Hand-over note after the visit to the robot builder

The customer builds large six-axis arms and keeps spares in its depots. It needs an axis servo motor with its pinion, a holding brake and a position resolver. It takes 3,000 a year, and any motor must replace any other on a standing arm.

**Duty**
- 13.5 N m at 1,700 rpm (2.4 kW), continuous in a 40 °C room. 40 N m peak, 4,500 rpm at most, both directions.
- With the power off it must hold 15 N m. The brake supply is 24 V and may sag by 10%.
- Bearings: 20,000 h at rated torque and speed.

**Gearbox, as it stands**
- Bore 95 mm, pilot 10 mm high. Four M10 screws on a 150 mm circle, put in from the motor's side.
- The gearbox brings its own O-ring, 117 x 2, which lies in the motor's face.
- Its first wheel needs a pinion of 19 teeth: normal module 1, 20° pressure angle, 13° left hand, shift 0.2. The teeth run from 25.5 to 52.5 mm ahead of the mounting face.
- The motor closes the oil chamber. Oil that gets past must show on the outside before it reaches the windings.

**Room and mass**
- 150 mm square, 240 mm behind the mounting face.
- 14 kg at most, as one fitter lifts it into the arm.

**Electrical**
- Inverter on a 650 V bus, 35 A peak. Resolver supply 6 V, 5 kHz, ratio 0.5. The controller reads winding thermistors.
- Two cables, 17 and 9.5 mm thick, arrive from one side near the rear. Their plugs are already fitted: six ways for power, eight for signals, each 13 x 16 mm across and 26 mm long.

**Surroundings**
- Factory dust and water jets: IP65 when mounted.

**Design reasoning**

**What the pinion does to the motor**

I start at the pinion, because it loads everything behind it. Its pitch diameter is 19/cos 13° = 19.5 mm, so 13.5 N m makes 1,385 N along the pitch circle, 1,480 N with the radial part, and 320 N of thrust. At 40 N m these become 4.4 kN and 0.95 kN. The thrust changes sides with the torque.

The middle of the teeth is 39 mm ahead of the mounting face. With the front bearing's middle at 19 mm behind it and the rear one at 181.5 mm, the front bearing carries 1,480 x 220.5/162.5 = 2.0 kN. A 6306 (C = 26.7 kN) then gives (26.7/2.0)³ = 2,380 million turns, or 23,000 h at 1,700 rpm. The rear 6205 sees only 0.53 kN.

Two spring-loaded bearings would be simpler, but the 100 N of a wave washer can't stand against 950 N, and the pinion would shift at each reversal. So the front bearing is fixed both ways, by shoulder and circlip on the shaft and by shoulder and screwed retainer in the shield. The rear one floats against the washer.

I could cut the teeth on the shaft itself. Then a piece 260 mm long would have to be case-hardened, and one bad tooth would scrap it. I make the pinion separately in 16MnCr5 and press its 16 mm shank into a shaft of 42CrMo4. The loosest fit has 0.0235 mm of interference. At a friction of 0.1, and with the thin 24 mm neck assumed all along, it carries about 98 N m. The shank's root is a weak section: 4,385 N x 13.5 mm over 405 mm³ is 146 MPa of bending at the peak, before thrust and torque are added. I estimate a fatigue safety of 1.4 there.

**Torque within 240 mm**

The 150 mm room allows a 130 mm frame, and that a stator of 115 mm with a 70 mm bore. An 85 mm stack needs 13.5/(2 x 327 cm³) = 21 kPa of shear in the air gap at rated torque and 61 kPa at the peak, which magnets on the rotor's surface can give.

An overlapping winding would run more smoothly, but I reckon 25 mm for each of its ends. Coils on single teeth need 10 mm. The difference, 30 mm, is more than the 23.5 mm I have spare. So there are twelve teeth with 36 turns each, four coils in series per phase, and eight poles. Such a motor cogs every 15°, so I set the magnets in two rows 7.5° apart. One rotor sheet does for both rows: its key lies half the skew beside a pole, and the rear pack is turned over.

At 4,500 rpm the magnets pull on their glass wrap with about 500 N over 17.8 mm², or 28 MPa. The air gap is 0.8 mm.

Each kind of sheet is needed 510,000 times a year, so both are stamped, then bonded into packs. The stator is shrunk into the housing with at least 0.11 mm of interference, and a tab clocks it.

**A frame in three pieces**

A single cast pot with its flange would save a joint. But a core with 2.5° of draft leaves 5.9 mm to cut away at the far end of a 136 mm bore. I extrude the housing in 6063 with a constant section and saw it. Its 22 mm corner channels give access to the M10 screws. The front shield and rear box are A356, cast in permanent dies and machined where they locate something. The cover needs hardly any machining, so it is pressure die cast in A380.

Aluminium grows away from a bearing, so both outer rings sit in pressed steel sleeves. The front sleeve has at least 0.081 mm of interference and loses about 0.078 mm by 120 °C.

**Keeping oil out**

Two fluoroelastomer lip seals run on the 28 mm shaft, at 6.6 m/s at top speed. A 3 mm drain joins the chamber between them to an 11 mm hole in the top of the flange, with a clear plug. Oil can't reach the second lip in normal service, so that seal is packed with grease. O-rings close both ends of the housing.

**The brake**

It goes at the rear. Beside the oil seals, a leak past both lips would wet the lining. Six springs press an armature on a splined disc with 820 N. The lining rubs between 64 and 89 mm, on both faces, so it holds 2 x 0.4 x 820 x 0.038 = 25 N m. With a poor friction of 0.3 and the gap worn to 0.3 mm it still holds 18 N m. A 30 W coil draws the armature back. Three leaf springs on the hub stop the disc from rattling.

Armature and end plate are laser cut and ground, because the 0.2 mm gap depends on the armature's thickness and on flat faces. The magnet body and hub are turned from bar. Coil ends and brake stay 4 mm apart.

**Cables that arrive with plugs on**

The cables' plugs are 13 x 16 mm, 20.6 mm across the corners, and won't pass an 18 mm hole. So the side opening is split: a tongue on the cover closes its rear part. Behind it a slit rubber block grips both cables. A round lobe would narrow the thick cable's way in to 16.2 mm outside, so in the box the sides of that lobe run straight from its middle to the tongue. The cover's gasket is silicone sponge, 1.5 mm thick, which pads on the cover squeeze to 1 mm.

The motor's own two plugs are held by spring clips, on loops of lead, so that they lift out for mating. Earth has its own screw. The stator's leads pass a flat on the brake in a silicone chute.

**Building and serving it**

The rotor is built up with its front bearing and shield, and magnetised only when the retainer's screws are in. It then stands on its nose and the frame is lowered over it, with a centre in the shaft's tail to keep the parts from snapping together. The box follows with its finished brake. It is pressed on by the rear bearing's inner ring, so the force runs down the shaft and misses the front bearing. Resolver, plugs, seal, cover and warning label come last. A key clocks the resolver's rotor, and slots in its stator allow fine timing.

To change a motor, the fitter cuts the power, props the arm, lets the motor cool, takes off the cover, parts both plugs, lifts the cables out with their seal and removes four M10 screws.

**Check against the brief**

- Rated torque in 40 °C: to be tested. 9.4 A in 1.12 mm wire is 9.5 A/mm², which is high and makes about 210 W. The skin sheds about 100 W at 113 °C; unless the gearbox can take the rest, which its builder must tell, the motor needs a fan, as a stack longer by the spare 23.5 mm would still make about 160 W. I expect the rear box to reach 100 to 113 °C, which burns at a touch, so a hot-surface label made for 150 °C sticks on top of the housing. While the arm runs, the fence round it must keep people away.
- Peak torque: to be tested. I estimate 31 A rms, or 44 A at the crest. Whether the 35 A allowed is rms has to be asked; if not, the inverter must be a larger one, as more turns would need too much voltage at 4,500 rpm. The press fit has 2.4 times the torque; the shank's root and the small teeth need a fatigue test.
- 4,500 rpm: to be tested. I expect about 400 V between lines, and the bus can give 460 V.
- Holding 15 N m: met by calculation, 18 N m at a friction of 0.3 and a worn gap. The lining's friction itself is to be tested.
- Release at 21.6 V: to be tested. I estimate 1,000 N of pull against 800 N of springs, hot and worn.
- Bearings, 20,000 h: not shown. A smooth load gives 23,000 h, but 5% of tooth shock uses up the margin, so a 6306 with a higher C must be specified. Grease life in this heat is to be tested.
- Gearbox faces and tooth data: met, pilot 95 x 10 mm, holes on 150 mm, groove for 117 x 2, 19 teeth from 25.5 to 52.5 mm. The flanks stay as hobbed and hardened, without grinding, so noise and tooth contact are to be tested.
- Room: met, 216.5 mm behind the face and 132 mm across the harness rim. Drawing the pinion out takes 269 mm; the customer has yet to confirm that space.
- Mass, 14 kg: met. Adding up the pieces gives about 12.3 kg, so the 11.6 kg I carry as the rated mass must be raised.
- Oil shows outside: to be tested. With the hole on top, the chamber has to fill before oil shows, and the second seal must hold it meanwhile.
- Resolver: met, bought for 6 V, 5 kHz, ratio 0.5. Thermistors: three PTC beads; whether the controller reads that type is an open question.
- Any motor for any other: faces and plugs are alike, but each resolver must be timed to the same zero, which is to be tested on every motor.
- Cables with plugs on: to be tested. The split opening spares the plugs a hole. The way into the larger lobe is 18 mm wide outside and loses 0.6 mm to draft, which leaves 17.4 mm for the 17 mm cable.
- IP65: to be tested, above all at the cable seal. That seal and the housing's O-rings are NBR, good for about 100 °C, so silicone and FKM must replace them. What heat the cables bear isn't known yet.
- 3,000 a year: the processes suit it.

One more weak spot: the loosest rear sleeve loses its grip at about 110 °C, within the range I expect. Its collar, trapped by the resolver's seat, then keeps it from moving along the shaft, but not from creeping round. It must grow to 58.1 mm outside, which grips to about 140 °C.

design.py (build123d, millimetres) builds the pieces and their assembly, and ends with product, the parts list, where each made piece names the folder of its shop programs. Its other words: bodies: what moves as one, the first standing still; joins: how the copies of a body hold; joints: a tree, each at 0 in the pose drawn; after: joints that move first; stops: copies that meet at the end of a range; springs: their two ends; cables: drawn only; order: each copy with the way it comes from, and how far; show: about six seconds of the product at work; stands: false if it is held, hung or bolted down; mounted: what a wall, door or bench holds; part_of: the larger machine; in_place: wound, tied or threaded where it sits; yearly: how many are made in a year; spec: the ratings, loads, sizes and flows of such a product; drives: what moves each axis; tolerances: datums, sizes and fits that matter, by piece. Part 1 of 3:

FILE: design.py
"""Robot axis servo motor, 13.5 N m, with holding brake, resolver and helical pinion.

Every piece has its z along the shaft, toward the pinion; its y is up and its -x is the harness side.
A station (..._AT) is a place along the shaft, measured from the flange face.
"""
import math

from build123d import *


# Frame section
FRAME = 130
LOBE = 86  # width of each side between the corner channels
CHANNEL_ROOT_D = 127
LOBE_R = 3
SCREW_NEAR, SCREW_FAR = 37.5, 59  # the eight screw lines, from the two centre planes
DRAFT = 1  # outer walls of the castings
CORE_DRAFT, CAST_R = 2.5, 1.5
LEAD_IN = 0.5
EDGE_BREAK, GROOVE_BREAK = 0.3, 0.2  # on the flange's cut edges, where a hand or the gearbox's O-ring meets them
SPIGOT_H, SPIGOT_PLAY = 4, 0.06
JOINT_RING_D, JOINT_CORD = 118, 2
JOINT_GROOVE_D, JOINT_GROOVE_W, JOINT_GROOVE_H = JOINT_RING_D + JOINT_CORD, 2.8, 1.5
CLEAR = {3: 3.4, 4: 4.5, 5: 5.5, 6: 6.6}
PITCH = {3: 0.5, 4: 0.7, 5: 0.8, 6: 1}
TAP_DRILL = {3: 2.5, 4: 3.3, 5: 4.2, 6: 5}
DRILL_POINT = 140
COUNTERSINK_D = 9  # ISO 10642 M4

# Front shield
FLANGE_T, FLANGE_CORNER_D, FLANGE_BLEND = 15, 172, 8
SHIELD_T = 20
PILOT_D, PILOT_H, PILOT_BLEND = 95, 10, 0.4  # h6, in the gearbox wall
MOUNT_PCD, MOUNT_HOLE = 150, 11  # M10 clearance, ISO 273
FACE_GROOVE_D, FACE_GROOVE_W, FACE_GROOVE_H = 119, 3, 1.5  # for an O-ring 117 x 2 of the gearbox
COUNTERBORE_D, COUNTERBORE_H = 14, 10
LEAK_D, LEAK_AT, LEAK_DEPTH = 11, -10, 19
DRAIN_D, DRAIN_ANGLE, DRAIN_AT = 3, 15, -0.2  # from the leak hole to the room between the seals
LIP_D, LIP_T = 29, 1.5
OIL_SEAL_D, OIL_SEAL_W, GUARD_SEAL_D, GUARD_SEAL_W, SEAL_ROOM = 40, 7, 42, 5, 3.5  # H8 bores
OIL_SEAL_AT = PILOT_H - LIP_T - OIL_SEAL_W
GUARD_SEAL_AT = OIL_SEAL_AT - SEAL_ROOM - GUARD_SEAL_W
FRONT_BEARING = (30, 72, 19)  # 6306: it carries 2 kN at rated torque, for 23,000 h at 1700 rpm
FRONT_SHOULDER_AT, FRONT_SHOULDER_D = GUARD_SEAL_AT - 2.5, 65
FRONT_BEARING_AT = FRONT_SHOULDER_AT - FRONT_BEARING[2]
FRONT_SLEEVE_D, FRONT_SLEEVE_L, FRONT_SLEEVE_FIT, FRONT_SLEEVE_PLAY = 78, 16.5, 0.1, 0.06  # a steel seat that stays tight when hot; pressing takes up its bore's play
RETAINER_D, RETAINER_FLATS, RETAINER_T, RETAINER_PCD = 100, 86, 4, 88
RETAINER_RECESS_D, RETAINER_RECESS_H = FRONT_BEARING[1] + 0.1, 2  # centres it on the outer ring
RETAINER_GAP = 0.25  # to the shield, so that it also clamps a ring that is 0.12 narrow
RETAINER_AT = FRONT_BEARING_AT + RETAINER_RECESS_H
SHIELD_HUB_END = RETAINER_AT + RETAINER_GAP
SHIELD_HUB_D, SHIELD_POCKET_D, SHIELD_WALL, SHIELD_RIB, LEAK_BOSS_W = 90, 105, 8, 13, 20
RETAINER_THREAD = 10

# Housing
HOUSING_AT, BOX_AT = -SHIELD_T, -156
HOUSING_L = HOUSING_AT - BOX_AT
FRONT_SEAT_D = 113
HOUSING_THREAD = 18

# Stator: 12 teeth
STATOR_D, STATOR_BORE, SHEET, SHEETS = 115, 70, 0.5, 170
STACK = SHEET * SHEETS
STACK_AT = -44  # front face of both stacks; the coil ends keep 3.5 of air to the retainer and 4 to the brake
STACK_END = STACK_AT - STACK
SHRINK_FIT = 0.2  # slipped into the housing at 180 C
TAB_W, TAB_R, TAB_PLAY = 8, 58.3, 0.2  # clocks the stack in the housing, inside the joint rings
SLOTS, TOOTH_W, SHOE_R, YOKE_R, SLOT_MOUTH, SLOT_CORNER = 12, 9.5, 36.6, 51, 3, 0.5
PEG_PCD, PEG_HOLE, PEG_D, PEG_H = 105, 3, 2.8, 2.5
FILM, FILM_BEND, FILM_OUT = 0.25, 0.3, 2
WEDGE_T, WEDGE_WEB, WEDGE_PLAY = 0.8, 1, 0.5
INSULATOR_D, INSULATOR_T, CAP_H, CAP_R, WALL_H, FENCE_T, FENCE_W, FENCE_H = 111, 2, 3, 2, 10, 1.6, 15.5, 8
COIL_IN, COIL_OUT = SHOE_R + 1.2, YOKE_R - 0.4
NEEDLE_LANE = SLOT_MOUTH  # stays free between two coils, for the winder's needle of 2.3

# Rotor: 8 poles
POLES, SKEW, AIR_GAP, WRAP_T = 8, 7.5, 0.8, 0.2
MAGNET_D = STATOR_BORE - 2 * (AIR_GAP + WRAP_T)
MAGNET_T, MAGNET_W, MAGNET_CROWN, MAGNET_EDGE = 4.5, 20.2, 14, 3.4  # the peak current sets 510 kA/m against them; their knee is at 700 at 140 C
CORE_D, CORE_BORE, CORE_FIT = MAGNET_D - 2 * MAGNET_T, 34, 0.05
CORE_KEY_W, CORE_KEY_R, CORE_KEY_PLAY = 6, 15.5, 0.1  # a tongue in the bore, half the skew beside a pole: the rear pack is turned over
NIB_W, NIB_H, CORE_HOLE, CORE_PCD = 2.2, 1, 6, 47
RING_T, RING_BORE, RING_HOLE, RING_PCD = 4, CORE_BORE - 0.02, 5, 54  # tighter than the core, as aluminium gains more when hot

# Shaft and pinion
NOSE_D, NOSE_AT, NECK_D, NECK_FROM, NECK_TO = 28, 25.5, 24, 16.5, 22.5
NECK_BLEND, NECK_EDGE_R = 1, 0.8
PINION_TIP_AT = 52.5
PINION_L = PINION_TIP_AT - NOSE_AT
TEETH, MODULE, SHIFT, HELIX, PRESSURE_ANGLE, BACKLASH = 19, 1, 0.2, -13, 20, 0.06  # left hand
PINION_PITCH_D = TEETH * MODULE / math.cos(math.radians(HELIX))
PINION_D = PINION_PITCH_D + 2 * MODULE * (1 + SHIFT)
CENTRE_D = 8  # 60 degree centre in the pinion's tip
SHANK_D, SHANK_L, SHANK_FIT, SOCKET_L = 16, 30, 0.04, 34
SHANK_BLEND, SOCKET_LEAD_IN = 0.6, 0.8  # the socket's mouth clears the radius at the shank's root
JOURNAL_FIT = 0.01  # k5
JOURNAL_FROM, COLLAR_D = FRONT_SHOULDER_AT + 3.8, 38
CLIP_GROOVE_D, CLIP_GROOVE_W, CLIP_T = 28.6, 1.6, 1.5  # DIN 471, 30 x 1.5
KEY_W, KEY_H, KEY_L, KEY_SUNK, KEY_PROUD = 8, 7, 14, 4, 3.3  # DIN 6885
TAIL_KEY_W, TAIL_KEY_L, TAIL_KEY_SUNK, TAIL_KEY_PROUD, TAIL_KEY_AT = 3, 10, 1.8, 1.4, -198.5  # DIN 6885, clocks the resolver to the poles
TAIL_D, TAIL_SHOULDER_D, TAIL_THREAD = 12, 17, 12

# Brake: 820 N of springs hold 25 N m at the lining's friction of 0.4, and 19 at 0.3. At 120 C, 21.6 V and a gap worn to 0.3 the coil pulls 1000 N against 800
BRAKE_D, BRAKE_FLAT, BRAKE_AT, BRAKE_GAP = 108, 46, -143, 0.2
END_PLATE_T, DISC_T, ARMATURE_T = 3.8, 4, 5.8  # the plates are ground and the disc is faced, as they set the gap
DISC_D, LINING_D, DISC_RELIEF, DISC_COLLAR_D, DISC_COLLAR_H, DISC_LEAD_IN = 89, 64, 0.5, 59, 5, 2  # it rubs outside LINING_D only
ARMATURE_BORE, ARMATURE_RELIEF_D, ARMATURE_RELIEF_H = 42, 54, 2  # the relief clears the hub and its leaf springs, whatever the wear
DISC_AT = BRAKE_AT - END_PLATE_T - DISC_T
ARMATURE_AT = DISC_AT - ARMATURE_T
POLE_AT, FLOOR_AT = ARMATURE_AT - BRAKE_GAP, -174
MAGNET_BODY_T, MAGNET_BODY_BORE, MAGNET_BODY_PLAY = POLE_AT - FLOOR_AT, 39, 0.1  # its rim centres it in the box
BRAKE_COIL_D, BRAKE_COIL_W, BRAKE_COIL_H = 76, 12, 10.7
BRAKE_LEAD_R, BRAKE_LEAD_ANGLE = 41, -30  # the coil's leads leave through the body's back and the box's floor
SPACER_PCD, SPACER_D, SPACER_BORE, SPACER_EDGE, SPACER_SLOT = 97, 7, 4.2, 0.2, 7.3
SPACER_L = DISC_T + ARMATURE_T + BRAKE_GAP
SPRINGS, SPRING_PCD, SPRING_D, SPRING_WIRE, SPRING_COILS, SPRING_FREE = 6, 51, 8, 1.5, 4.5, 15.5
SPRING_POCKET_D, SPRING_POCKET_H = 8.5, 12
SPRING_L = SPRING_POCKET_H + BRAKE_GAP
BRAKE_PCD, BRAKE_THREAD, BRAKE_RECESS_D, BRAKE_RECESS_H = 98, 10, 53, 1  # the recess clears the rear bearing
HUB_AT, HUB_L, HUB_BORE, HUB_NECK_D, HUB_FIT = DISC_AT, 17, 30, 41, 0.02
SPLINES, SPLINE_D, SPLINE_ROOT_D, SPLINE_L, SPLINE_R, SPLINE_FLANK, SPLINE_PLAY = 18, 51, 43, 12, 1.6, 25, 0.15  # the teeth's length is the leaf springs' span
DISC_BORE, DISC_ROOT_D = 46, 52
LEAF_T, LEAF_W, LEAF_BEND, LEAF_LEG, LEAF_GRIP, LEAF_LIFT, LEAF_UP = 0.15, 2, 0.6, 2.4, 0.15, 0.22, 2.4
LEAF_BOW, LEAF_ROOM = 1.2, 0.45  # it sits on a flank of the hub that is set back by LEAF_ROOM, and still presses 0.15 once play and draft are taken up

# Rear box
BOX_L, LUG_T = 42, 10.5
REBATE_NEAR, REBATE_FAR, REBATE_R = 32, 53, 5
PRY_FAR, PRY_L, PRY_R = 58, 8, 3
BRAKE_ROOM_D, FLOOR_T = 109, 4
BOX_FLOOR = FLOOR_AT - BOX_AT
ROOM_FLOOR = BOX_FLOOR - FLOOR_T
ROOM_D, ROOM_FLATS, ROOM_ARM = 118, 121, 54
BOX_HUB_D, BOX_HUB_END, SEAT_PCD, SEAT_BOSS_D, SEAT_THREAD = 68, -37, 73, 9, 10
WINDOW_X, WINDOW_W, WINDOW_L = 49.5, 7, 26
GROMMET_WALL, GROMMET_FLANGE, GROMMET_BEAD, GROMMET_DRAFT, CHUTE_L = 0.8, 1.5, 1, 0.5, 28
PLUG_L, PLUG_W, PLUG_H, PLUG_DEPTH = 26, 13, 16, 10
PLUG_X, PLUG_Y, PLUG_BOSS_D, PLUG_BOSS_H = (PLUG_L - PLUG_DEPTH) / 2, 49.5, 10, 1  # a mated pair lies in the middle of its recess
HOLDER_T, HOLDER_W, HOLDER_BEND, HOLDER_PLAY, HOLDER_HOOK, HOLDER_FLARE = 0.4, 12, 1.6, 0.5, 1.8, 3.4
STOP_W, STOP_H, STOP_PLAY, STOP_BEND = 7, 3.4, 0.3, 2.4  # the holder's end tabs
EARTH_R, EARTH_ANGLE, EARTH_BOSS_D, EARTH_BOSS_H = 45, 30, 10, 6
COVER_THREAD = 11
POWER_LOBE, SIGNAL_LOBE = (-19, -31.5, 18), (-3.3, -35.5, 10.5)  # y, z and diameter of the harness opening
LOBE_NECK, LOBE_NECK_Z, RIM_W, RIM_H, RIM_SLOPE, RIM_BLEND = 2.8, -34.6, 2.6, 2, 35, 1.5
TONGUE_Y, TONGUE_Z, TONGUE_PLAY = (-29, 3.5), -35.6, 0.2
LOBE_ENTRY = 6  # in the box the power lobe keeps its width this far, past the tongue's tip: a round one would let only 16.4 in
GLAND_T, GLAND_Y, GLAND_H, GLAND_R, GLAND_SQUEEZE = 8, (-31.5, 6), 21.5, 8, 0.5  # the harness seal, in a pocket behind the lobes and the tongue
GLAND_WALL, GLAND_RIB, GLAND_RIB_W, GLAND_KEEPER = 0.75, 0.75, 4, 3  # a rib in each bore grips a cable of 17 or 9.5

# Rear bearing and resolver
REAR_BEARING = (25, 52, 15)  # 6205
REAR_BEARING_AT = FLOOR_AT - REAR_BEARING[2]
SLEEVE_D, SLEEVE_FIT, SLEEVE_PLAY, SLEEVE_COLLAR_D, SLEEVE_COLLAR_T = 58, 0.08, 0.05, 62, 2  # pressing takes 0.03 of the play
SEAT_AT = BOX_AT + BOX_HUB_END
SLEEVE_L = FLOOR_AT - SEAT_AT - 0.2
WAVE_D, WAVE_BORE, WAVE_T, WAVE_H = 51.6, 43.5, 0.6, 2.4
SEAT_D, SEAT_T = 82, 5
SEAT_SPIGOT = REAR_BEARING_AT - WAVE_H - SEAT_AT
RESOLVER_D, RESOLVER_L, RESOLVER_AT, RESOLVER_GAP_D, RESOLVER_PCD, RESOLVER_EAR_T = 37, 16, -191.5, 21, 47, 2
TAIL_AT = RESOLVER_AT - RESOLVER_L + 0.5

# Cover
CROWN_AT, DOME_R, COVER_WALL, COVER_EDGE_R = -216.5, 195, 3, 0.6
GASKET_T, GASKET_GAP, GASKET_W = 1.5, 1, 3.4  # a closed ring that passes inside the tongue, over the harness seal
GASKET_BRIDGE, BRIDGE_POCKET_W, BRIDGE_POCKET_H = GLAND_T + 1, 5, 4.5  # the cover's land over the seal is cored out to a rib
BRIDGE_POCKETS = ((-24, 2), (9, 24))
COVER_AT = BOX_AT - BOX_L - GASKET_GAP
FOOT_T, FOOT_D, PAD_D = 2.8, 14, 9
REAR_INSET = (BOX_L - LUG_T) * math.tan(math.radians(DRAFT))


def polar(r, angle):
    return r * math.cos(math.radians(angle)), r * math.sin(math.radians(angle))


def ring(pcd, count, first=0):
    return [polar(pcd / 2, first + 360 * k / count) for k in range(count)]


def turn(point, angle):
    c, s = polar(1, angle)
    return point[0] * c - point[1] * s, point[0] * s + point[1] * c


MOUNT_HOLES = ring(MOUNT_PCD, 4, 45)
FRONT_SCREWS = [turn((SCREW_NEAR, SCREW_FAR), 90 * k) for k in range(4)]
PORTS = FRONT_SCREWS + [(-x, y) for x, y in FRONT_SCREWS]
BOX_SCREWS = [(x, side * y) for x, y in ((-SCREW_NEAR, SCREW_FAR), (SCREW_FAR, SCREW_NEAR)) for side in (1, -1)]
COVER_SCREWS = [(-x, y) for x, y in BOX_SCREWS]
RETAINER_SCREWS = ring(RETAINER_PCD, 4, 45)
PEGS = ring(PEG_PCD, 4)
SPACERS = ring(SPACER_PCD, 3, 60)
SPRING_SEATS = ring(SPRING_PCD, SPRINGS, 30)
BRAKE_SCREWS = ring(BRAKE_PCD, 4, 45)
SEAT_SCREWS = ring(SEAT_PCD, 3, 105)
RESOLVER_SCREWS = ring(RESOLVER_PCD, 2, 120)
PLUG_SCREWS = [(PLUG_X, side * PLUG_Y) for side in (-1, 1)]
EARTH_SCREW = polar(EARTH_R, EARTH_ANGLE)
BRAKE_LEAD_HOLE = polar(BRAKE_LEAD_R, BRAKE_LEAD_ANGLE)
UP, DOWN = (Align.CENTER, Align.CENTER, Align.MIN), (Align.CENTER, Align.CENTER, Align.MAX)


def point_length(d):
    return d / 2 / math.tan(math.radians(DRILL_POINT / 2))


def chamfered(corners):
    """A turned outline as (radius, z) points, from corners (diameter, z) or (diameter, z, chamfer)."""
    points = [Vector(c[0] / 2, c[1]) for c in corners]
    out = []
    for k, (corner, p) in enumerate(zip(corners, points)):
        ends = [p + (points[n % len(points)] - p).normalized() * corner[2] for n in (k - 1, k + 1)] if len(corner) > 2 else [p]
        out += [(q.X, q.Y) for q in ends]
    return out


def turned(corners):
    """The half section of a turned shape."""
    with BuildSketch(Plane.XZ) as half:
        with BuildLine():
            Polyline(*chamfered(corners), close=True)
        make_face()
    return half.sketch


def drafted(sketch, length, angle):
    """An extrusion whose walls lean in by angle (out, if it is negative)."""
    with BuildPart() as prism:
        for face in sketch.faces():
            start = Plane(face.center(), z_dir=face.normal_at() * math.copysign(1, length))
            with BuildPart(mode=Mode.PRIVATE) as one:
                extrude(face, length)
                draft([f for f in one.faces() if abs(f.normal_at().dot(start.z_dir)) < 0.5], start, angle)
            add(one.part)
    return prism.part


def tapped_hole(d, depth):
    """A blind thread down from z = 0, with its tap drill three pitches deeper."""
    core, drilled = TAP_DRILL[d], depth + 3 * PITCH[d]
    with BuildPart() as hole:
        revolve(turned([(0, 0), (d, 0), (d, -depth), (core, -depth), (core, -drilled), (0, -drilled - point_length(core))]), Axis.Z)
    return hole.part


def facing_back(z):
    """A plane at z whose normal points away from the pinion."""
    return Location((0, 0, z), (180, 0, 0))


def from_behind(points, z):
    return [Pos(x, y) * facing_back(z) for x, y in points]


def from_ahead(points, z):
    return [Pos(x, y, z) for x, y in points]


def lobe_corners(centres, near, far):
    """Middles of the 40 mm squares that take the corner off each lobe, beyond near and far."""
    return [(math.copysign((near if abs(x) < abs(y) else far) + 20, x), math.copysign((far if abs(x) < abs(y) else near) + 20, y)) for x, y in centres]


def frame_outline(rebated=False):
    with BuildSketch() as outline:
        Rectangle(FRAME, LOBE)
        Rectangle(LOBE, FRAME)
        Circle(CHANNEL_ROOT_D / 2)
        if rebated:
            with Locations(*lobe_corners(BOX_SCREWS, REBATE_NEAR, REBATE_FAR)):
                RectangleRounded(40, 40, REBATE_R, mode=Mode.SUBTRACT)
        corners = lambda *places: [v for v in outline.vertices() if any(math.dist(sorted((abs(v.X), abs(v.Y))), p) < 0.01 for p in places)]
        fillet(corners((LOBE / 2, FRAME / 2), (LOBE / 2, math.sqrt(CHANNEL_ROOT_D**2 - LOBE**2) / 2)), LOBE_R)
        if rebated:
            fillet(corners((REBATE_NEAR, FRAME / 2), (LOBE / 2, REBATE_FAR)), LOBE_R / 2)
    return outline.sketch


def room_outline(grown=0, bridged=False):
    """The connection room, at the joint between box and cover; bridged, it leaves a land over the harness seal."""
    with BuildSketch() as outline:
        Circle(ROOM_D / 2)
        RectangleRounded(ROOM_FLATS, ROOM_ARM, 3)
        RectangleRounded(ROOM_ARM, ROOM_FLATS, 3)
        if bridged:
            with Locations((GASKET_BRIDGE - ROOM_FLATS / 2, 0)):
                Rectangle(20, FRAME, align=(Align.MAX, Align.CENTER), mode=Mode.SUBTRACT)
        fillet([v for v in outline.vertices() if abs(math.hypot(v.X, v.Y) - ROOM_D / 2) < 0.01], 5)
        if grown:
            offset(amount=grown)
    return outline.sketch


def circles(part, d, z):
    """A turned piece's edges of that diameter at z."""
    return [e for e in part.edges().filter_by(GeomType.CIRCLE) if abs(2 * e.radius - d) < 0.005 and abs(e.arc_center.Z - z) < 0.005]


def level(shapes, z):
    """The faces or edges that lie flat at z."""
    return shapes.filter_by(Plane.XY).filter_by_position(Axis.Z, z - 0.005, z + 0.005)


def face_groove(d, width, z, depth):
    return turned([(d - width, z), (d + width, z), (d + width, z + depth), (d - width, z + depth)])


# ---------------------------------------------------------------- Castings and housing

SHIELD_BORES = [(LIP_D, PILOT_H), (LIP_D, PILOT_H - LIP_T), (OIL_SEAL_D, PILOT_H - LIP_T), (OIL_SEAL_D, GUARD_SEAL_AT + GUARD_SEAL_W, LEAD_IN),
                (GUARD_SEAL_D, GUARD_SEAL_AT + GUARD_SEAL_W), (GUARD_SEAL_D, GUARD_SEAL_AT - 1, LEAD_IN), (FRONT_SHOULDER_D, GUARD_SEAL_AT - 1),
                (FRONT_SHOULDER_D, FRONT_SHOULDER_AT), (FRONT_SLEEVE_D, FRONT_SHOULDER_AT), (FRONT_SLEEVE_D, SHIELD_HUB_END, LEAD_IN)]
SHIELD_HUB = [(RETAINER_D, -SHIELD_T - SPIGOT_H), (RETAINER_D, SHIELD_HUB_END, LEAD_IN)]
SHIELD_SPIGOT = [(FRONT_SEAT_D - SPIGOT_PLAY, -SHIELD_T), (FRONT_SEAT_D - SPIGOT_PLAY, -SHIELD_T - SPIGOT_H, LEAD_IN)]
PILOT = [(PILOT_D - 0.01, 0), (PILOT_D - 0.01, PILOT_H, LEAD_IN)]
FLANGE_INSET = FLANGE_T * math.tan(math.radians(DRAFT))  # the draft sets the flange's outline in by this much at its face
MOUTH_Y = FRAME / 2 - FLANGE_INSET - EDGE_BREAK  # from here outward a counterbore flares at 45 degrees
DRAIN_END = (0, OIL_SEAL_D / 2, DRAIN_AT)
DRAIN_WAY = (0, -polar(1, DRAIN_ANGLE)[0], polar(1, DRAIN_ANGLE)[1])


def shield_pockets():
    """Round the hub of the front bearing, between the leak hole's boss and four ribs that take the retainer's screws."""
    with BuildPart() as pockets:
        with BuildSketch(Plane.XY.offset(-SHIELD_WALL)) as floors:
            Circle(SHIELD_POCKET_D / 2)
            Circle(SHIELD_HUB_D / 2, mode=Mode.SUBTRACT)
            with PolarLocations(RETAINER_PCD / 2, len(RETAINER_SCREWS), 45):
                Rectangle(30, SHIELD_RIB, mode=Mode.SUBTRACT)
            Rectangle(LEAK_BOSS_W, FRAME, align=(Align.CENTER, Align.MIN), mode=Mode.SUBTRACT)
            fillet(floors.vertices(), 2.5)
        add(drafted(floors.sketch, FRONT_BEARING_AT + SHIELD_WALL, -CORE_DRAFT))
        fillet(pockets.edges().group_by(Axis.Z)[-1], CAST_R)
    return pockets.part


def shield_body(stock=0):
    """The front shield before its bores and holes; stock lies on the faces that are machined."""
    with BuildPart() as shield:
        with BuildSketch(Plane.XY.offset(-FLANGE_T)) as flange:
            Rectangle(FRAME, FRAME)
            Circle(FLANGE_CORNER_D / 2, mode=Mode.INTERSECT)
            fillet(flange.vertices(), FLANGE_BLEND)
        add(drafted(flange.sketch, FLANGE_T + stock, DRAFT))
        add(drafted(Pos(0, 0, -FLANGE_T) * frame_outline(), FLANGE_T - SHIELD_T - stock, DRAFT))
        revolve(turned([(0, 0), *PILOT, (0, PILOT_H)]), Axis.Z)
        revolve(turned([(0, -SHIELD_T), *SHIELD_SPIGOT, *SHIELD_HUB, (0, SHIELD_HUB_END)]), Axis.Z)
        if stock:
            with Locations((0, 0, stock)):
                Cone(PILOT_D / 2 + stock + 0.4, PILOT_D / 2 + stock, PILOT_H, align=UP)
            with Locations(facing_back(-SHIELD_T - stock)):
                Cone(FRONT_SEAT_D / 2 + stock + 0.2, FRONT_SEAT_D / 2 + stock, SPIGOT_H, align=UP)
            with Locations(facing_back(-SHIELD_T - SPIGOT_H - stock)):
                Cone(RETAINER_D / 2 + stock + 0.2, RETAINER_D / 2 + stock, -SHIELD_T - SPIGOT_H - SHIELD_HUB_END, align=UP)
        add(shield_pockets(), mode=Mode.SUBTRACT)
    return shield.part


def make_front_shield():
    with BuildPart() as shield:
        add(shield_body())
        fillet(circles(shield, *PILOT[0]), PILOT_BLEND)
        revolve(turned([(0, PILOT_H), *SHIELD_BORES, (FRONT_SLEEVE_D + 4, SHIELD_HUB_END), (FRONT_SLEEVE_D + 4, SHIELD_HUB_END - 1), (0, SHIELD_HUB_END - 1)]), Axis.Z, mode=Mode.SUBTRACT)
        revolve(face_groove(FACE_GROOVE_D, FACE_GROOVE_W, 0, -FACE_GROOVE_H), Axis.Z, mode=Mode.SUBTRACT)
        chamfer(circles(shield, FACE_GROOVE_D - FACE_GROOVE_W, 0) + circles(shield, FACE_GROOVE_D + FACE_GROOVE_W, 0), GROOVE_BREAK)
        revolve(face_groove(JOINT_GROOVE_D, JOINT_GROOVE_W, -SHIELD_T, JOINT_GROOVE_H), Axis.Z, mode=Mode.SUBTRACT)
        with Locations(*MOUNT_HOLES):
            Hole(MOUNT_HOLE / 2, FLANGE_T)
        with Locations(*FRONT_SCREWS):
            Hole(CLEAR[6] / 2, SHIELD_T)
        with BuildSketch():  # counterbores, open to the flange's edge, with flared mouths
            with PolarLocations(0, 4):
                with Locations((SCREW_NEAR, SCREW_FAR + 5)):
                    SlotCenterToCenter(10, COUNTERBORE_D, rotation=90)
                with Locations((SCREW_NEAR, MOUTH_Y + 0.5)):
                    Trapezoid(COUNTERBORE_D + 2, 1, 45, rotation=180)
        extrude(amount=-COUNTERBORE_H, mode=Mode.SUBTRACT)
        face_rim = max((f.outer_wire() for f in level(shield.faces(), 0)), key=lambda wire: wire.length).edges()
        mouths = [e for e in level(shield.edges(), -COUNTERBORE_H).filter_by(GeomType.LINE) if e.length > COUNTERBORE_D]
        chamfer([*face_rim, *mouths, *circles(shield, MOUNT_HOLE, 0), *circles(shield, MOUNT_HOLE, -FLANGE_T)], EDGE_BREAK)
        with Locations(*from_behind(RETAINER_SCREWS, SHIELD_HUB_END)):
            add(tapped_hole(4, RETAINER_THREAD), mode=Mode.SUBTRACT)
        with Locations(Location((0, FRAME / 2, LEAK_AT), (-90, 0, 0))):
            CounterSinkHole(LEAK_D / 2, LEAK_D / 2 + LEAD_IN, LEAK_DEPTH, 90)
            with Locations((0, 0, -LEAK_DEPTH)):
                Cone(0, LEAK_D / 2, point_length(LEAK_D), align=DOWN, mode=Mode.SUBTRACT)
        with Locations(Plane(DRAIN_END, z_dir=DRAIN_WAY).offset(2)):
            Cylinder(DRAIN_D / 2, 32, align=DOWN, mode=Mode.SUBTRACT)
    return shield.part


STATOR_SHOULDER = STACK_AT - HOUSING_AT
HOUSING_BORE = [(FRONT_SEAT_D, 0, LEAD_IN), (FRONT_SEAT_D, STATOR_SHOULDER), (STATOR_D, STATOR_SHOULDER), (STATOR_D, -HOUSING_L, LEAD_IN)]


def make_housing():
    with BuildPart() as housing:
        extrude(frame_outline(), -HOUSING_L)
        revolve(turned([(0, 1), (STATOR_D + 2, 1), (STATOR_D + 2, 0), *HOUSING_BORE, (STATOR_D + 2, -HOUSING_L), (STATOR_D + 2, -HOUSING_L - 1), (0, -HOUSING_L - 1)]), Axis.Z, mode=Mode.SUBTRACT)
        Box(TAB_R + TAB_PLAY, TAB_W, HOUSING_L, align=(Align.MIN, Align.CENTER, Align.MAX), mode=Mode.SUBTRACT)
        with Locations(*PORTS):
            Hole(TAP_DRILL[6] / 2, HOUSING_L)
        with Locations(*FRONT_SCREWS, *from_behind(BOX_SCREWS, -HOUSING_L)):
            Cylinder(3, HOUSING_THREAD, align=DOWN, mode=Mode.SUBTRACT)
    return housing.part


def side_plane(x):
    """The harness side, seen from inside: its sketch axes are the piece's y and z."""
    return Plane.YZ.offset(-x)


def harness_rim():
    """The raised rim round the harness opening, in the box's coordinates."""
    (y1, z1, d1), (y2, z2, d2) = POWER_LOBE, SIGNAL_LOBE
    top = y2 + d2 / 2 + RIM_W
    with BuildPart() as rim:
        with BuildSketch(side_plane(FRAME / 2 + RIM_H)) as face:
            with Locations((y1, z1)):
                Circle(d1 / 2 + RIM_W)
            with Locations((y2, z2)):
                Circle(d2 / 2 + RIM_W)
            Polygon((y1, z1), (y2, z2), (top, z2), (top, z2 + 6), (y1 + 4, z1 + 9), align=None)
            fillet([v for v in face.vertices() if y1 + 1 < v.X and abs(v.Y - z2) > 1], 3)
        add(drafted(face.sketch, RIM_H + 1, -RIM_SLOPE))
        fillet(rim.faces().sort_by(Axis.X)[0].edges(), RIM_BLEND)
    return rim.part


def harness_opening(entry=0):
    """Both lobes and the neck between them, in the box's coordinates; entry is how far the power lobe runs on toward the cover."""
    with BuildPart() as opening:
        with BuildSketch(side_plane(FRAME / 2 + RIM_H)) as eight:
            for (y, z, d), run in ((POWER_LOBE, entry), (SIGNAL_LOBE, 0)):
                with Locations((y, z - run / 2)):
                    if run:
                        SlotCenterToCenter(run, d, rotation=90)
                    else:
                        Circle(d / 2)
            with Locations(((POWER_LOBE[0] + SIGNAL_LOBE[0]) / 2, LOBE_NECK_Z)):
                Rectangle(SIGNAL_LOBE[0] - POWER_LOBE[0], LOBE_NECK)
        add(drafted(eight.sketch, RIM_H + 7, CORE_DRAFT))
    return opening.part


def tongue_room(play):
    """The part of the harness side that belongs to the cover, in the box's coordinates."""
    with BuildPart() as room:
        with BuildSketch(Plane.XY.offset(TONGUE_Z + play)) as tip:
            with Locations((-FRAME / 2, sum(TONGUE_Y) / 2)):
                Rectangle(16, TONGUE_Y[1] - TONGUE_Y[0] + 2 * play)
        add(drafted(tip.sketch, -12, -CORE_DRAFT))
    return room.part


BOX_SPIGOT = [(STATOR_D - SPIGOT_PLAY, 0), (STATOR_D - SPIGOT_PLAY, SPIGOT_H, LEAD_IN)]
BOX_BORES = [(BRAKE_ROOM_D, SPIGOT_H, LEAD_IN), (BRAKE_ROOM_D, BOX_FLOOR), (SLEEVE_D, BOX_FLOOR), (SLEEVE_D, BOX_HUB_END + SLEEVE_COLLAR_T, LEAD_IN),
             (SLEEVE_COLLAR_D + 0.4, BOX_HUB_END + SLEEVE_COLLAR_T), (SLEEVE_COLLAR_D + 0.4, BOX_HUB_END)]


def lead_window(grown, top, bottom, angle=CORE_DRAFT):
    """The slot for the leads, which widens toward the cover; z = 0 is the front of the floor."""
    grown -= top * math.tan(math.radians(angle))
    with BuildSketch(Plane.XY.offset(top)) as slot:
        SlotOverall(WINDOW_L + 2 * grown, WINDOW_W + 2 * grown, rotation=90)
    return drafted(slot.sketch, bottom - top, -angle)


def make_lead_grommet():
    """Runs on as a chute along the brake's flat, which guides the stator's leads and keeps them off the disc."""
    with BuildPart() as grommet:
        add(lead_window(0, 0, -FLOOR_T))
        add(lead_window(GROMMET_FLANGE, -FLOOR_T, -FLOOR_T - GROMMET_FLANGE))
        add(lead_window(0, CHUTE_L, 0, GROMMET_DRAFT))
        with BuildSketch():  # beads at the ends only, clear of the brake
            SlotOverall(WINDOW_L + 2 * GROMMET_BEAD, WINDOW_W - 0.2, rotation=90)
        extrude(amount=GROMMET_BEAD)
        add(lead_window(-GROMMET_WALL, CHUTE_L, -FLOOR_T - GROMMET_FLANGE, GROMMET_DRAFT), mode=Mode.SUBTRACT)
    return grommet.part


GLAND_X, GLAND_MIDDLE, GLAND_W = (GLAND_T - ROOM_FLATS) / 2, sum(GLAND_Y) / 2, GLAND_Y[1] - GLAND_Y[0]


def gland_pocket(grown, beyond=0):
    """A wedge that opens toward the cover, in the box's coordinates; beyond is how far it passes the box's face."""
    wider = 2 * beyond * math.tan(math.radians(CORE_DRAFT))
    with BuildPart() as pocket:
        with BuildSketch(Plane.XY.offset(-BOX_L - beyond)) as mouth:
            with Locations((GLAND_X, GLAND_MIDDLE)):
                RectangleRounded(GLAND_T + wider + 2 * grown, GLAND_W + wider + 2 * grown, 1.5)
        add(drafted(mouth.sketch, GLAND_H + beyond + grown, CORE_DRAFT))
        with BuildSketch(Plane.YZ.offset(GLAND_X)):
            with Locations((GLAND_MIDDLE, GLAND_H - BOX_L + grown)):
                RectangleRounded(GLAND_W + 2 * grown, 2 * GLAND_H, GLAND_R, align=(Align.CENTER, Align.MAX))
            with Locations((GLAND_MIDDLE, GLAND_H - BOX_L - GLAND_R)):
                Rectangle(2 * GLAND_W, 2 * GLAND_H, align=(Align.CENTER, Align.MAX))
        extrude(amount=GLAND_T, both=True, mode=Mode.INTERSECT)
    return pocket.part


def gland_boss(stock):
    """Two posts on the wall, which close the pocket's ends and keep the seal from being pushed in."""
    with BuildPart() as boss:
        with BuildSketch(Plane.XY.offset(-BOX_L - stock)) as posts:
            with Locations(*[(GLAND_X + GLAND_KEEPER / 2, y) for y in GLAND_Y]):
                RectangleRounded(GLAND_T + GLAND_KEEPER + 1, 2 * GLAND_KEEPER, 1.5)
        add(drafted(posts.sketch, BOX_L + stock + ROOM_FLOOR + 1, -CORE_DRAFT))
    return boss.part


def make_harness_seal():
    """In the box's coordinates. A knife slit from its back to each bore lets the cable in, and is pressed shut by the pocket; the slits aren't drawn"""
    with BuildPart() as seal:
        add(gland_pocket(GLAND_SQUEEZE))
        for y, z, d in (POWER_LOBE, SIGNAL_LOBE):
            bore = d - 2 * GLAND_WALL
            rib = [(bore, -GLAND_RIB_W / 2), (bore - 2 * GLAND_RIB, GLAND_RIB - GLAND_RIB_W / 2), (bore - 2 * GLAND_RIB, GLAND_RIB_W / 2 - GLAND_RIB), (bore, GLAND_RIB_W / 2)]
            with BuildPart(mode=Mode.PRIVATE) as way:
                revolve(turned([(0, -GLAND_T), (bore, -GLAND_T), *rib, (bore, GLAND_T), (0, GLAND_T)]), Axis.Z)
            with Locations(Location((GLAND_X, y, z), (0, 90, 0))):
                add(way.part, mode=Mode.SUBTRACT)
    return seal.part


def box_room(stock):
    """The connection room, round the hub of the rear bearing."""
    with BuildPart() as room:
        add(drafted(Pos(0, 0, -BOX_L - 4) * room_outline(4 * math.tan(math.radians(CORE_DRAFT))), BOX_L + 4 + ROOM_FLOOR, CORE_DRAFT))
        with BuildSketch(Plane.XY.offset(ROOM_FLOOR)) as hub:
            Circle(BOX_HUB_D / 2 + 0.7)
            with Locations(*SEAT_SCREWS):
                Circle(SEAT_BOSS_D / 2 + 0.7)
            fillet(hub.vertices(), 2)
        add(drafted(hub.sketch, BOX_HUB_END - ROOM_FLOOR - stock, CORE_DRAFT), mode=Mode.SUBTRACT)
        fillet(room.faces().sort_by(Axis.Z)[-1].edges(), CAST_R)
    return room.part


def box_body(stock=0):
    """The rear box before its bores and holes; stock lies on the faces that are machined."""
    with BuildPart() as box:
        add(drafted(Pos(0, 0, -LUG_T) * frame_outline(), LUG_T + stock, DRAFT))
        add(drafted(Pos(0, 0, -LUG_T) * frame_outline(rebated=True), LUG_T - BOX_L - stock, DRAFT))
        revolve(turned([(0, 0), *BOX_SPIGOT, (0, SPIGOT_H)]), Axis.Z)
        if stock:
            with Locations((0, 0, stock)):
                Cone(STATOR_D / 2 + stock + 0.2, STATOR_D / 2 + stock, SPIGOT_H, align=UP)
        with BuildSketch(Plane.XY.offset(-PRY_L)) as pry_notches:
            with Locations(*lobe_corners(COVER_SCREWS, REBATE_NEAR, PRY_FAR)):
                RectangleRounded(40, 40, PRY_R)
        add(drafted(pry_notches.sketch, PRY_L + 2, -CORE_DRAFT), mode=Mode.SUBTRACT)
        add(harness_rim())
        split(bisect_by=Plane.XY.offset(-BOX_L - stock))
        add(box_room(stock), mode=Mode.SUBTRACT)
        with Locations(*from_behind(PLUG_SCREWS, ROOM_FLOOR)):
            Cone(PLUG_BOSS_D / 2 + 0.4, PLUG_BOSS_D / 2, PLUG_BOSS_H, align=UP)
        with Locations(*from_behind([EARTH_SCREW], ROOM_FLOOR)):
            Cone(EARTH_BOSS_D / 2 + 0.5, EARTH_BOSS_D / 2, EARTH_BOSS_H + stock, align=UP)
        add(gland_boss(stock))
        add(gland_pocket(0, stock + 1), mode=Mode.SUBTRACT)
        add(Pos(WINDOW_X, 0, BOX_FLOOR) * lead_window(0, 1, -FLOOR_T - 1), mode=Mode.SUBTRACT)
        add(tongue_room(TONGUE_PLAY), mode=Mode.SUBTRACT)  # before the opening, whose long lobe ends in this room
        add(harness_opening(LOBE_ENTRY), mode=Mode.SUBTRACT)
    return box.part


def make_rear_box():
    with BuildPart() as box:
        add(box_body())
        revolve(turned([(0, SPIGOT_H + 1), (BRAKE_ROOM_D + 2, SPIGOT_H + 1), (BRAKE_ROOM_D + 2, SPIGOT_H), *BOX_BORES, (0, BOX_HUB_END)]), Axis.Z, mode=Mode.SUBTRACT)
        revolve(face_groove(JOINT_GROOVE_D, JOINT_GROOVE_W, 0, -JOINT_GROOVE_H), Axis.Z, mode=Mode.SUBTRACT)
        with Locations(*BOX_SCREWS):
            Hole(CLEAR[6] / 2, LUG_T)
        with Locations(*from_ahead([*BRAKE_SCREWS, BRAKE_LEAD_HOLE], BOX_FLOOR)):
            Hole(CLEAR[5] / 2, FLOOR_T)
        with Locations(*from_ahead(PLUG_SCREWS, BOX_FLOOR)):
            Cylinder(1.5, FLOOR_T + PLUG_BOSS_H, align=DOWN, mode=Mode.SUBTRACT)
        with Locations(*from_ahead([EARTH_SCREW], BOX_FLOOR)):
            Cylinder(2, FLOOR_T + EARTH_BOSS_H, align=DOWN, mode=Mode.SUBTRACT)
        with Locations(*from_behind(SEAT_SCREWS, BOX_HUB_END)):
            add(tapped_hole(4, SEAT_THREAD), mode=Mode.SUBTRACT)
        with Locations(*from_behind(COVER_SCREWS, -BOX_L)):
            add(tapped_hole(5, COVER_THREAD), mode=Mode.SUBTRACT)
    return box.part


BOX_IN_COVER = Pos(0, 0, BOX_AT - COVER_AT)
CROWN = CROWN_AT - COVER_AT


def dome(inset):
    """The ball under the cover's crown."""
    with BuildPart() as ball:
        with Locations((0, 0, CROWN + DOME_R)):
            Sphere(DOME_R - inset, rotation=(90, 90, 0))
    return ball.part


def cover_room():
    with BuildPart() as room:
        add(drafted(room_outline(bridged=True), CROWN, 2 * CORE_DRAFT))
        add(dome(COVER_WALL), mode=Mode.INTERSECT)
        fillet(room.faces().filter_by(GeomType.SPHERE).edges(), 1)
    return room.part


def bridge_pockets():
    with BuildSketch() as pockets:
        for start, end in BRIDGE_POCKETS:
            with Locations(((BRIDGE_POCKET_W - ROOM_FLATS) / 2 + 0.5, (start + end) / 2)):
                SlotOverall(end - start, BRIDGE_POCKET_W, rotation=90)
    return drafted(pockets.sketch, -BRIDGE_POCKET_H, 2 * CORE_DRAFT)


def cover_tongue():
    """Completes the rim of the harness opening, outside the seal."""
    with BuildPart() as tongue:
        with BuildSketch(Plane.XY.offset(-0.5)) as root:
            with Locations((-(FRAME / 2 - REAR_INSET + ROOM_FLATS / 2) / 2 - 0.1, 0)):
                Rectangle(FRAME / 2 - REAR_INSET - ROOM_FLATS / 2 - 0.1, LOBE)
        add(drafted(root.sketch, 10, CORE_DRAFT))
        add(BOX_IN_COVER * harness_rim())
        add(BOX_IN_COVER * tongue_room(0), mode=Mode.INTERSECT)
        add(BOX_IN_COVER * harness_opening(), mode=Mode.SUBTRACT)
    return tongue.part


def cover_body():
    with BuildPart() as cover:
        with BuildSketch() as outline:
            add(frame_outline(rebated=True))
            offset(amount=-REAR_INSET)
        add(drafted(outline.sketch, CROWN - 1, 2 * DRAFT))
        add(dome(0), mode=Mode.INTERSECT)
        fillet(cover.faces().filter_by(GeomType.SPHERE).edges(), COVER_EDGE_R)
        with Locations(*from_behind(COVER_SCREWS, -FOOT_T)):  # seats of the screw heads
            Cone(FOOT_D / 2, FOOT_D / 2 + 3, 8, align=UP, mode=Mode.SUBTRACT)
        with Locations(*COVER_SCREWS):  # pads that limit the gasket's squeeze
            Cone(PAD_D / 2, PAD_D / 2 - 0.2, GASKET_GAP, align=UP)
        add(cover_room(), mode=Mode.SUBTRACT)
        add(bridge_pockets(), mode=Mode.SUBTRACT)
        add(cover_tongue())
    return cover.part


def make_cover():
    with BuildPart() as cover:
        add(cover_body())
        with Locations(*COVER_SCREWS):
            Hole(CLEAR[5] / 2, FOOT_T)
    return cover.part


def make_cover_gasket():
    with BuildPart() as gasket:
        extrude(room_outline(GASKET_W), GASKET_T)
        extrude(room_outline(bridged=True), GASKET_T, mode=Mode.SUBTRACT)
        with Locations((-ROOM_FLATS / 2, sum(TONGUE_Y) / 2, 0)):  # the notch for the tongue places it on the cover
            Box(2 * GASKET_W, TONGUE_Y[1] - TONGUE_Y[0] + 1, GASKET_T, align=(Align.MAX, Align.CENTER, Align.MIN), mode=Mode.SUBTRACT)
    return gasket.part


# ---------------------------------------------------------------- Stator

HALF_SLOT = 180 / SLOTS
SLOT_DEPTH = YOKE_R / math.cos(math.radians(HALF_SLOT))


def beside_tooth(r, v):
    """A point at r along a tooth and v beside its middle, seen from the slot that lies on the x axis."""
    return turn((r, v), -HALF_SLOT)


def slot_width(r):
    """From a tooth's middle to its slot's middle, at r along the tooth."""
    return r * math.tan(math.radians(HALF_SLOT))


def both_sides(half):
    return half + [(x, -y) for x, y in half[::-1] if abs(y) > 1e-6]


def beside_lane(r, lane):
    """From a tooth's middle to the side of a lane down its slot."""
    return slot_width(r) - lane / 2 / math.cos(math.radians(HALF_SLOT))


SHOE_TIP = beside_lane(SHOE_R, SLOT_MOUTH)
SLOT_OUTLINE = both_sides([(STATOR_BORE / 2 - 3, -SLOT_MOUTH / 2), beside_tooth(SHOE_R, SHOE_TIP),
                           beside_tooth(SHOE_R, TOOTH_W / 2), beside_tooth(YOKE_R, TOOTH_W / 2), (SLOT_DEPTH, 0)])


def make_stator_lamination():
    with BuildSketch() as slot:
        with BuildLine():
            FilletPolyline(*SLOT_OUTLINE, radius=SLOT_CORNER, close=True)
        make_face()
    with BuildPart() as lamination:
        with BuildSketch():
            Circle((STATOR_D + SHRINK_FIT) / 2)
            RectangleRounded(TAB_R, TAB_W - TAB_PLAY, 0.3, align=(Align.MIN, Align.CENTER))
            Circle(STATOR_BORE / 2, mode=Mode.SUBTRACT)
            with PolarLocations(0, SLOTS, HALF_SLOT):
                add(slot.sketch, mode=Mode.SUBTRACT)
            with Locations(*PEGS):
                Circle(PEG_HOLE / 2, mode=Mode.SUBTRACT)
        extrude(amount=SHEET)
    return lamination.part


def bent_strip(middle, thickness, radius):
    """The section of a strip along a middle line, bent at each corner to an inner radius."""
    with BuildSketch() as section:
        with BuildLine():
            FilletPolyline(*middle, radius=radius + thickness / 2)
        trace(line_width=thickness)
    return section.sketch


LINER_LINE = both_sides([beside_tooth(SHOE_R + FILM / 2, SHOE_TIP), beside_tooth(SHOE_R + FILM / 2, (TOOTH_W + FILM) / 2),
                         beside_tooth(YOKE_R - FILM / 2, (TOOTH_W + FILM) / 2), (SLOT_DEPTH * (1 - FILM / 2 / YOKE_R), 0)])
LINER_L = STACK + 2 * FILM_OUT


def make_slot_liner():
    with BuildPart() as liner:
        extrude(bent_strip(LINER_LINE, FILM, FILM_BEND), LINER_L, dir=(0, 0, 1))
    return liner.part


WEDGE_IN, WEDGE_OUT, WEDGE_END = SHOE_R + FILM, SHOE_R + FILM + WEDGE_T, TOOTH_W / 2 + FILM + WEDGE_PLAY
WEDGE_OUTLINE = both_sides([beside_tooth(WEDGE_IN, slot_width(WEDGE_IN)), beside_tooth(WEDGE_IN, WEDGE_END), beside_tooth(WEDGE_OUT, WEDGE_END),
                            beside_tooth(WEDGE_OUT, beside_lane(WEDGE_OUT, WEDGE_WEB)), (SLOT_DEPTH - FILM - WEDGE_PLAY, -WEDGE_WEB / 2)])


def make_slot_wedge():
    """A T: its head lies on the liner's lips and shuts the slot, its web parts the two phases."""
    with BuildPart() as wedge:
        with BuildSketch():
            Polygon(*WEDGE_OUTLINE, align=None)
        extrude(amount=LINER_L, dir=(0, 0, 1))
    return wedge.part


def make_end_insulator():
    with BuildPart() as insulator:
        with BuildSketch() as flange:
            Circle(INSULATOR_D / 2)
        add(drafted(flange.sketch, INSULATOR_T, DRAFT))
        with BuildSketch() as wall:
            RegularPolygon(YOKE_R + INSULATOR_T, SLOTS, major_radius=False, rotation=HALF_SLOT)
        add(drafted(wall.sketch, WALL_H, DRAFT))
        with BuildSketch() as room:
            RegularPolygon(YOKE_R, SLOTS, major_radius=False, rotation=HALF_SLOT)
        add(drafted(room.sketch, WALL_H, -DRAFT), mode=Mode.SUBTRACT)
        with BuildPart(mode=Mode.PRIVATE) as tooth:
            with BuildSketch(Plane.YZ.offset(SHOE_R - FENCE_T / 2)) as cap:
                Trapezoid(TOOTH_W, CAP_H, 90 - 2 * DRAFT, align=(Align.CENTER, Align.MIN))
                fillet(cap.vertices().group_by(Axis.Y)[-1], CAP_R)
            extrude(amount=YOKE_R - SHOE_R + FENCE_T)
            with BuildSketch() as fence:  # keeps the coil end out of the air gap
                with Locations((SHOE_R - FENCE_T / 2, 0)):
                    RectangleRounded(FENCE_T, FENCE_W, 0.5)
            add(drafted(fence.sketch, FENCE_H, DRAFT))
        with PolarLocations(0, SLOTS):
            add(tooth.part)
        with Locations(*from_behind(PEGS, 0)):
            Cone(PEG_D / 2, PEG_D / 2 - 0.15, PEG_H, align=UP)
    return insulator.part


COIL_EYE_W, COIL_EYE_L = TOOTH_W + 2 * FILM, STACK + 2 * CAP_H


def coil_build(r):
    return beside_lane(r, NEEDLE_LANE) - COIL_EYE_W / 2


def make_coil():
    """36 turns round one tooth, which runs along x; z = 0 is the middle of the stack."""
    with BuildPart() as coil:
        for r in (COIL_IN, COIL_OUT):
            with BuildSketch(Plane.YZ.offset(r)):
                RectangleRounded(COIL_EYE_W + 2 * coil_build(r), COIL_EYE_L + 2 * coil_build(r), CAP_R + coil_build(r))
        loft(ruled=True)
        with BuildSketch(Plane.YZ.offset(COIL_IN)):
            RectangleRounded(COIL_EYE_W, COIL_EYE_L, CAP_R)
        extrude(amount=COIL_OUT - COIL_IN, mode=Mode.SUBTRACT)
    return coil.part


# ---------------------------------------------------------------- Rotor

FRONT_GROOVE_AT, REAR_GROOVE_AT = FRONT_SHOULDER_AT, HUB_AT - CLIP_GROOVE_W
COLLAR_AT, HUB_STEP_AT, KEY_AT = STACK_AT + RING_T, HUB_AT + HUB_L, HUB_AT + HUB_L / 2
FRONT_JOURNAL, REAR_JOURNAL, CORE_SEAT, HUB_SEAT = FRONT_BEARING[0] + JOURNAL_FIT, REAR_BEARING[0] + JOURNAL_FIT, CORE_BORE + CORE_FIT, HUB_BORE + HUB_FIT

SHAFT_FRONT = [(NOSE_D, NOSE_AT, 0.8), (NOSE_D, NECK_TO), (NECK_D, NECK_TO), (NECK_D, NECK_FROM), (NOSE_D, NECK_FROM), (NOSE_D, JOURNAL_FROM),
               (FRONT_JOURNAL, JOURNAL_FROM, LEAD_IN), (FRONT_JOURNAL, FRONT_BEARING_AT), (COLLAR_D, FRONT_BEARING_AT, LEAD_IN)]
SHAFT_REAR = [(TAIL_D - 0.02, TAIL_AT, LEAD_IN), (TAIL_D - 0.02, RESOLVER_AT), (TAIL_SHOULDER_D, RESOLVER_AT), (TAIL_SHOULDER_D, REAR_BEARING_AT - 1),
              (REAR_JOURNAL, REAR_BEARING_AT - 1, 0.8), (REAR_JOURNAL, FLOOR_AT), (HUB_SEAT, FLOOR_AT, LEAD_IN), (HUB_SEAT, HUB_STEP_AT),
              (CORE_SEAT, HUB_STEP_AT, 0.8), (CORE_SEAT, COLLAR_AT), (COLLAR_D, COLLAR_AT, LEAD_IN)]
SHAFT_SOCKET = [(SHANK_D, NOSE_AT - SOCKET_L), (SHANK_D, NOSE_AT, SOCKET_LEAD_IN)]
TAIL_CENTRE_D = 7
CORE_KEYWAY_L = STACK_AT - HUB_STEP_AT + CORE_KEY_W + 0.5  # runs out under the front balance ring, and is open at the rear
KEYWAYS = [(KEY_W, KEY_L, KEY_AT, HUB_BORE / 2 - KEY_SUNK), (CORE_KEY_W, CORE_KEYWAY_L, HUB_STEP_AT + (CORE_KEYWAY_L - CORE_KEY_W) / 2, CORE_KEY_R - 0.3),
           (TAIL_KEY_W, TAIL_KEY_L, TAIL_KEY_AT, TAIL_D / 2 - TAIL_KEY_SUNK)]  # in one line; width, length, middle, floor


def make_shaft():
    """z = 0 lies in the flange face."""
    with BuildPart() as shaft:
        revolve(turned([(0, NOSE_AT - SOCKET_L - point_length(SHANK_D)), *SHAFT_SOCKET, *SHAFT_FRONT, *SHAFT_REAR[::-1], (0, TAIL_AT)]), Axis.Z)
        for d, radius in ((NECK_D, NECK_BLEND), (NOSE_D, NECK_EDGE_R)):
            fillet(circles(shaft, d, NECK_FROM) + circles(shaft, d, NECK_TO), radius)
        for z in (FRONT_GROOVE_AT, REAR_GROOVE_AT):
            revolve(turned([(CLIP_GROOVE_D, z), (COLLAR_D, z), (COLLAR_D, z + CLIP_GROOVE_W), (CLIP_GROOVE_D, z + CLIP_GROOVE_W)]), Axis.Z, mode=Mode.SUBTRACT)
        for width, length, middle, floor in KEYWAYS:
            with BuildSketch(Plane.YZ.offset(floor)):
                with Locations((0, middle)):
                    SlotOverall(length, width, rotation=90)
            extrude(amount=KEY_H, mode=Mode.SUBTRACT)
        with Locations(facing_back(TAIL_AT)):
            add(tapped_hole(5, TAIL_THREAD), mode=Mode.SUBTRACT)
            Cone(0, TAIL_CENTRE_D / 2, TAIL_CENTRE_D / 2 * math.sqrt(3), align=DOWN, mode=Mode.SUBTRACT)
    return shaft.part


TOOTH_CHAMFER = 1
PINION_TEETH = [(PINION_D, PINION_L, TOOTH_CHAMFER), (PINION_D, 0, TOOTH_CHAMFER)]
PINION_SHANK = [(SHANK_D + SHANK_FIT, 0), (SHANK_D + SHANK_FIT, -SHANK_L, 0.8)]


def gear_section():
    """The involute teeth in the transverse plane, with a tooth on the x axis."""
    pitch = PINION_PITCH_D / 2
    pressure = math.atan(math.tan(math.radians(PRESSURE_ANGLE)) / math.cos(math.radians(HELIX)))
    base, root, tip = pitch * math.cos(pressure), pitch - (1.25 - SHIFT) * MODULE, PINION_D / 2 + 0.1
    involute = lambda a: math.tan(a) - a
    thickness = math.pi / 2 + 2 * SHIFT * math.tan(math.radians(PRESSURE_ANGLE))
    half = lambda r: math.degrees(thickness / TEETH - BACKLASH / 4 / pitch + involute(pressure) - involute(math.acos(min(base / r, 1))))
    radii = [root + 0.3, *(base + (tip - base) * k / 4 for k in range(5))]
    with BuildSketch() as section:
        with BuildLine():
            for k in range(TEETH):
                middle, step = 360 * k / TEETH, 360 / TEETH
                for side in (-1, 1):
                    Spline(*[polar(r, middle + side * half(r)) for r in radii])
                Line(polar(tip, middle - half(tip)), polar(tip, middle + half(tip)))
                ThreePointArc(polar(radii[0], middle + half(base)), polar(root, middle + step / 2), polar(radii[0], middle + step - half(base)))
        make_face()
    return section.sketch


def make_pinion():
    twist = math.degrees(PINION_L * math.tan(math.radians(HELIX)) / (PINION_PITCH_D / 2))
    with BuildPart() as pinion:
        add(Solid.extrude_linear_with_rotation(gear_section().face(), (0, 0, 0), (0, 0, PINION_L), twist))
        revolve(turned([(0, PINION_L), *PINION_TEETH, (0, 0)]), Axis.Z, mode=Mode.INTERSECT)
        revolve(turned([(0, 0), *PINION_SHANK, (0, -SHANK_L)]), Axis.Z)
        fillet(circles(pinion, *PINION_SHANK[0]), SHANK_BLEND)
        with Locations((0, 0, PINION_L)):
            Cone(0, CENTRE_D / 2, CENTRE_D / 2 * math.sqrt(3), align=DOWN, mode=Mode.SUBTRACT)
    return pinion.part


def make_rotor_lamination():
    with BuildPart() as lamination:
        with BuildSketch():
            Circle(CORE_D / 2)
            with PolarLocations(CORE_D / 2, POLES, 180 / POLES + SKEW / 2):  # nibs that space the magnets
                RectangleRounded(2 * NIB_H, NIB_W, 0.4)
            Circle(CORE_BORE / 2, mode=Mode.SUBTRACT)
            with Locations((CORE_KEY_R, 0)):
                RectangleRounded(3, CORE_KEY_W - CORE_KEY_PLAY, 0.3, align=(Align.MIN, Align.CENTER))
            with PolarLocations(CORE_PCD / 2, POLES, SKEW / 2):
                Circle(CORE_HOLE / 2, mode=Mode.SUBTRACT)
        extrude(amount=SHEET)
    return lamination.part


def make_magnet():
    crown = math.sqrt(MAGNET_D**2 - MAGNET_CROWN**2) / 2
    edge = math.sqrt(CORE_D**2 - MAGNET_W**2) / 2 + MAGNET_EDGE
    with BuildPart() as magnet:
        with BuildSketch():
            Polygon(*both_sides([(0, -MAGNET_W / 2), (edge, -MAGNET_W / 2), (crown, -MAGNET_CROWN / 2), (MAGNET_D, 0)]), align=None)
            Circle(MAGNET_D / 2, mode=Mode.INTERSECT)
            Circle(CORE_D / 2, mode=Mode.SUBTRACT)
        extrude(amount=STACK / 2)
    return magnet.part


def tube(outer, inner, length, lead_in=0):
    edge = (lead_in,) if lead_in else ()
    with BuildPart() as plain:
        revolve(turned([(inner, 0, *edge), (outer, 0, *edge), (outer, length, *edge), (inner, length, *edge)]), Axis.Z)
    return plain.part


def make_magnet_wrap():
    return tube(MAGNET_D + 2 * WRAP_T, MAGNET_D, STACK + RING_T)


def make_balance_ring():
    with BuildPart() as balance:
        add(tube(MAGNET_D, RING_BORE, RING_T, LEAD_IN))
        with PolarLocations(RING_PCD / 2, POLES):  # take the balancing putty
            Hole(RING_HOLE / 2, RING_T)
    return balance.part


FRONT_SLEEVE = (FRONT_SLEEVE_D + FRONT_SLEEVE_FIT, FRONT_BEARING[1] + FRONT_SLEEVE_PLAY, FRONT_SLEEVE_L)


def make_front_sleeve():
    return tube(*FRONT_SLEEVE, LEAD_IN)


RETAINER_RECESS = [(RETAINER_RECESS_D, 0, 0.3), (RETAINER_RECESS_D, RETAINER_RECESS_H)]


def make_bearing_retainer():
    """z = 0 faces the shield; a gripper clocks it by its flats."""
    with BuildPart() as retainer:
        with BuildSketch():
            Circle(RETAINER_D / 2)
            Rectangle(RETAINER_FLATS, RETAINER_FLATS, mode=Mode.INTERSECT)
            Circle(FRONT_SHOULDER_D / 2, mode=Mode.SUBTRACT)
        extrude(amount=RETAINER_T)
        revolve(turned([(0, -1), (RETAINER_FLATS, -1), (RETAINER_FLATS, 0), *RETAINER_RECESS, (0, RETAINER_RECESS_H)]), Axis.Z, mode=Mode.SUBTRACT)
        with Locations(*from_ahead(RETAINER_SCREWS, RETAINER_T)):
            CounterSinkHole(CLEAR[4] / 2, COUNTERSINK_D / 2, RETAINER_T, 90)
    return retainer.part


# ---------------------------------------------------------------- Brake

def brake_outline(bore):
    """Round, with a flat that lets the motor's leads pass."""
    with BuildSketch() as outline:
        Circle(BRAKE_D / 2)
        with Locations((BRAKE_FLAT, 0)):
            Rectangle(BRAKE_D, BRAKE_D, align=(Align.MIN, Align.CENTER), mode=Mode.SUBTRACT)
        Circle(bore / 2, mode=Mode.SUBTRACT)
    return outline.sketch


MAGNET_BODY_D = BRAKE_ROOM_D - MAGNET_BODY_PLAY
MAGNET_BODY_RIM = [(MAGNET_BODY_D, 0, 1), (MAGNET_BODY_D, MAGNET_BODY_T, LEAD_IN)]
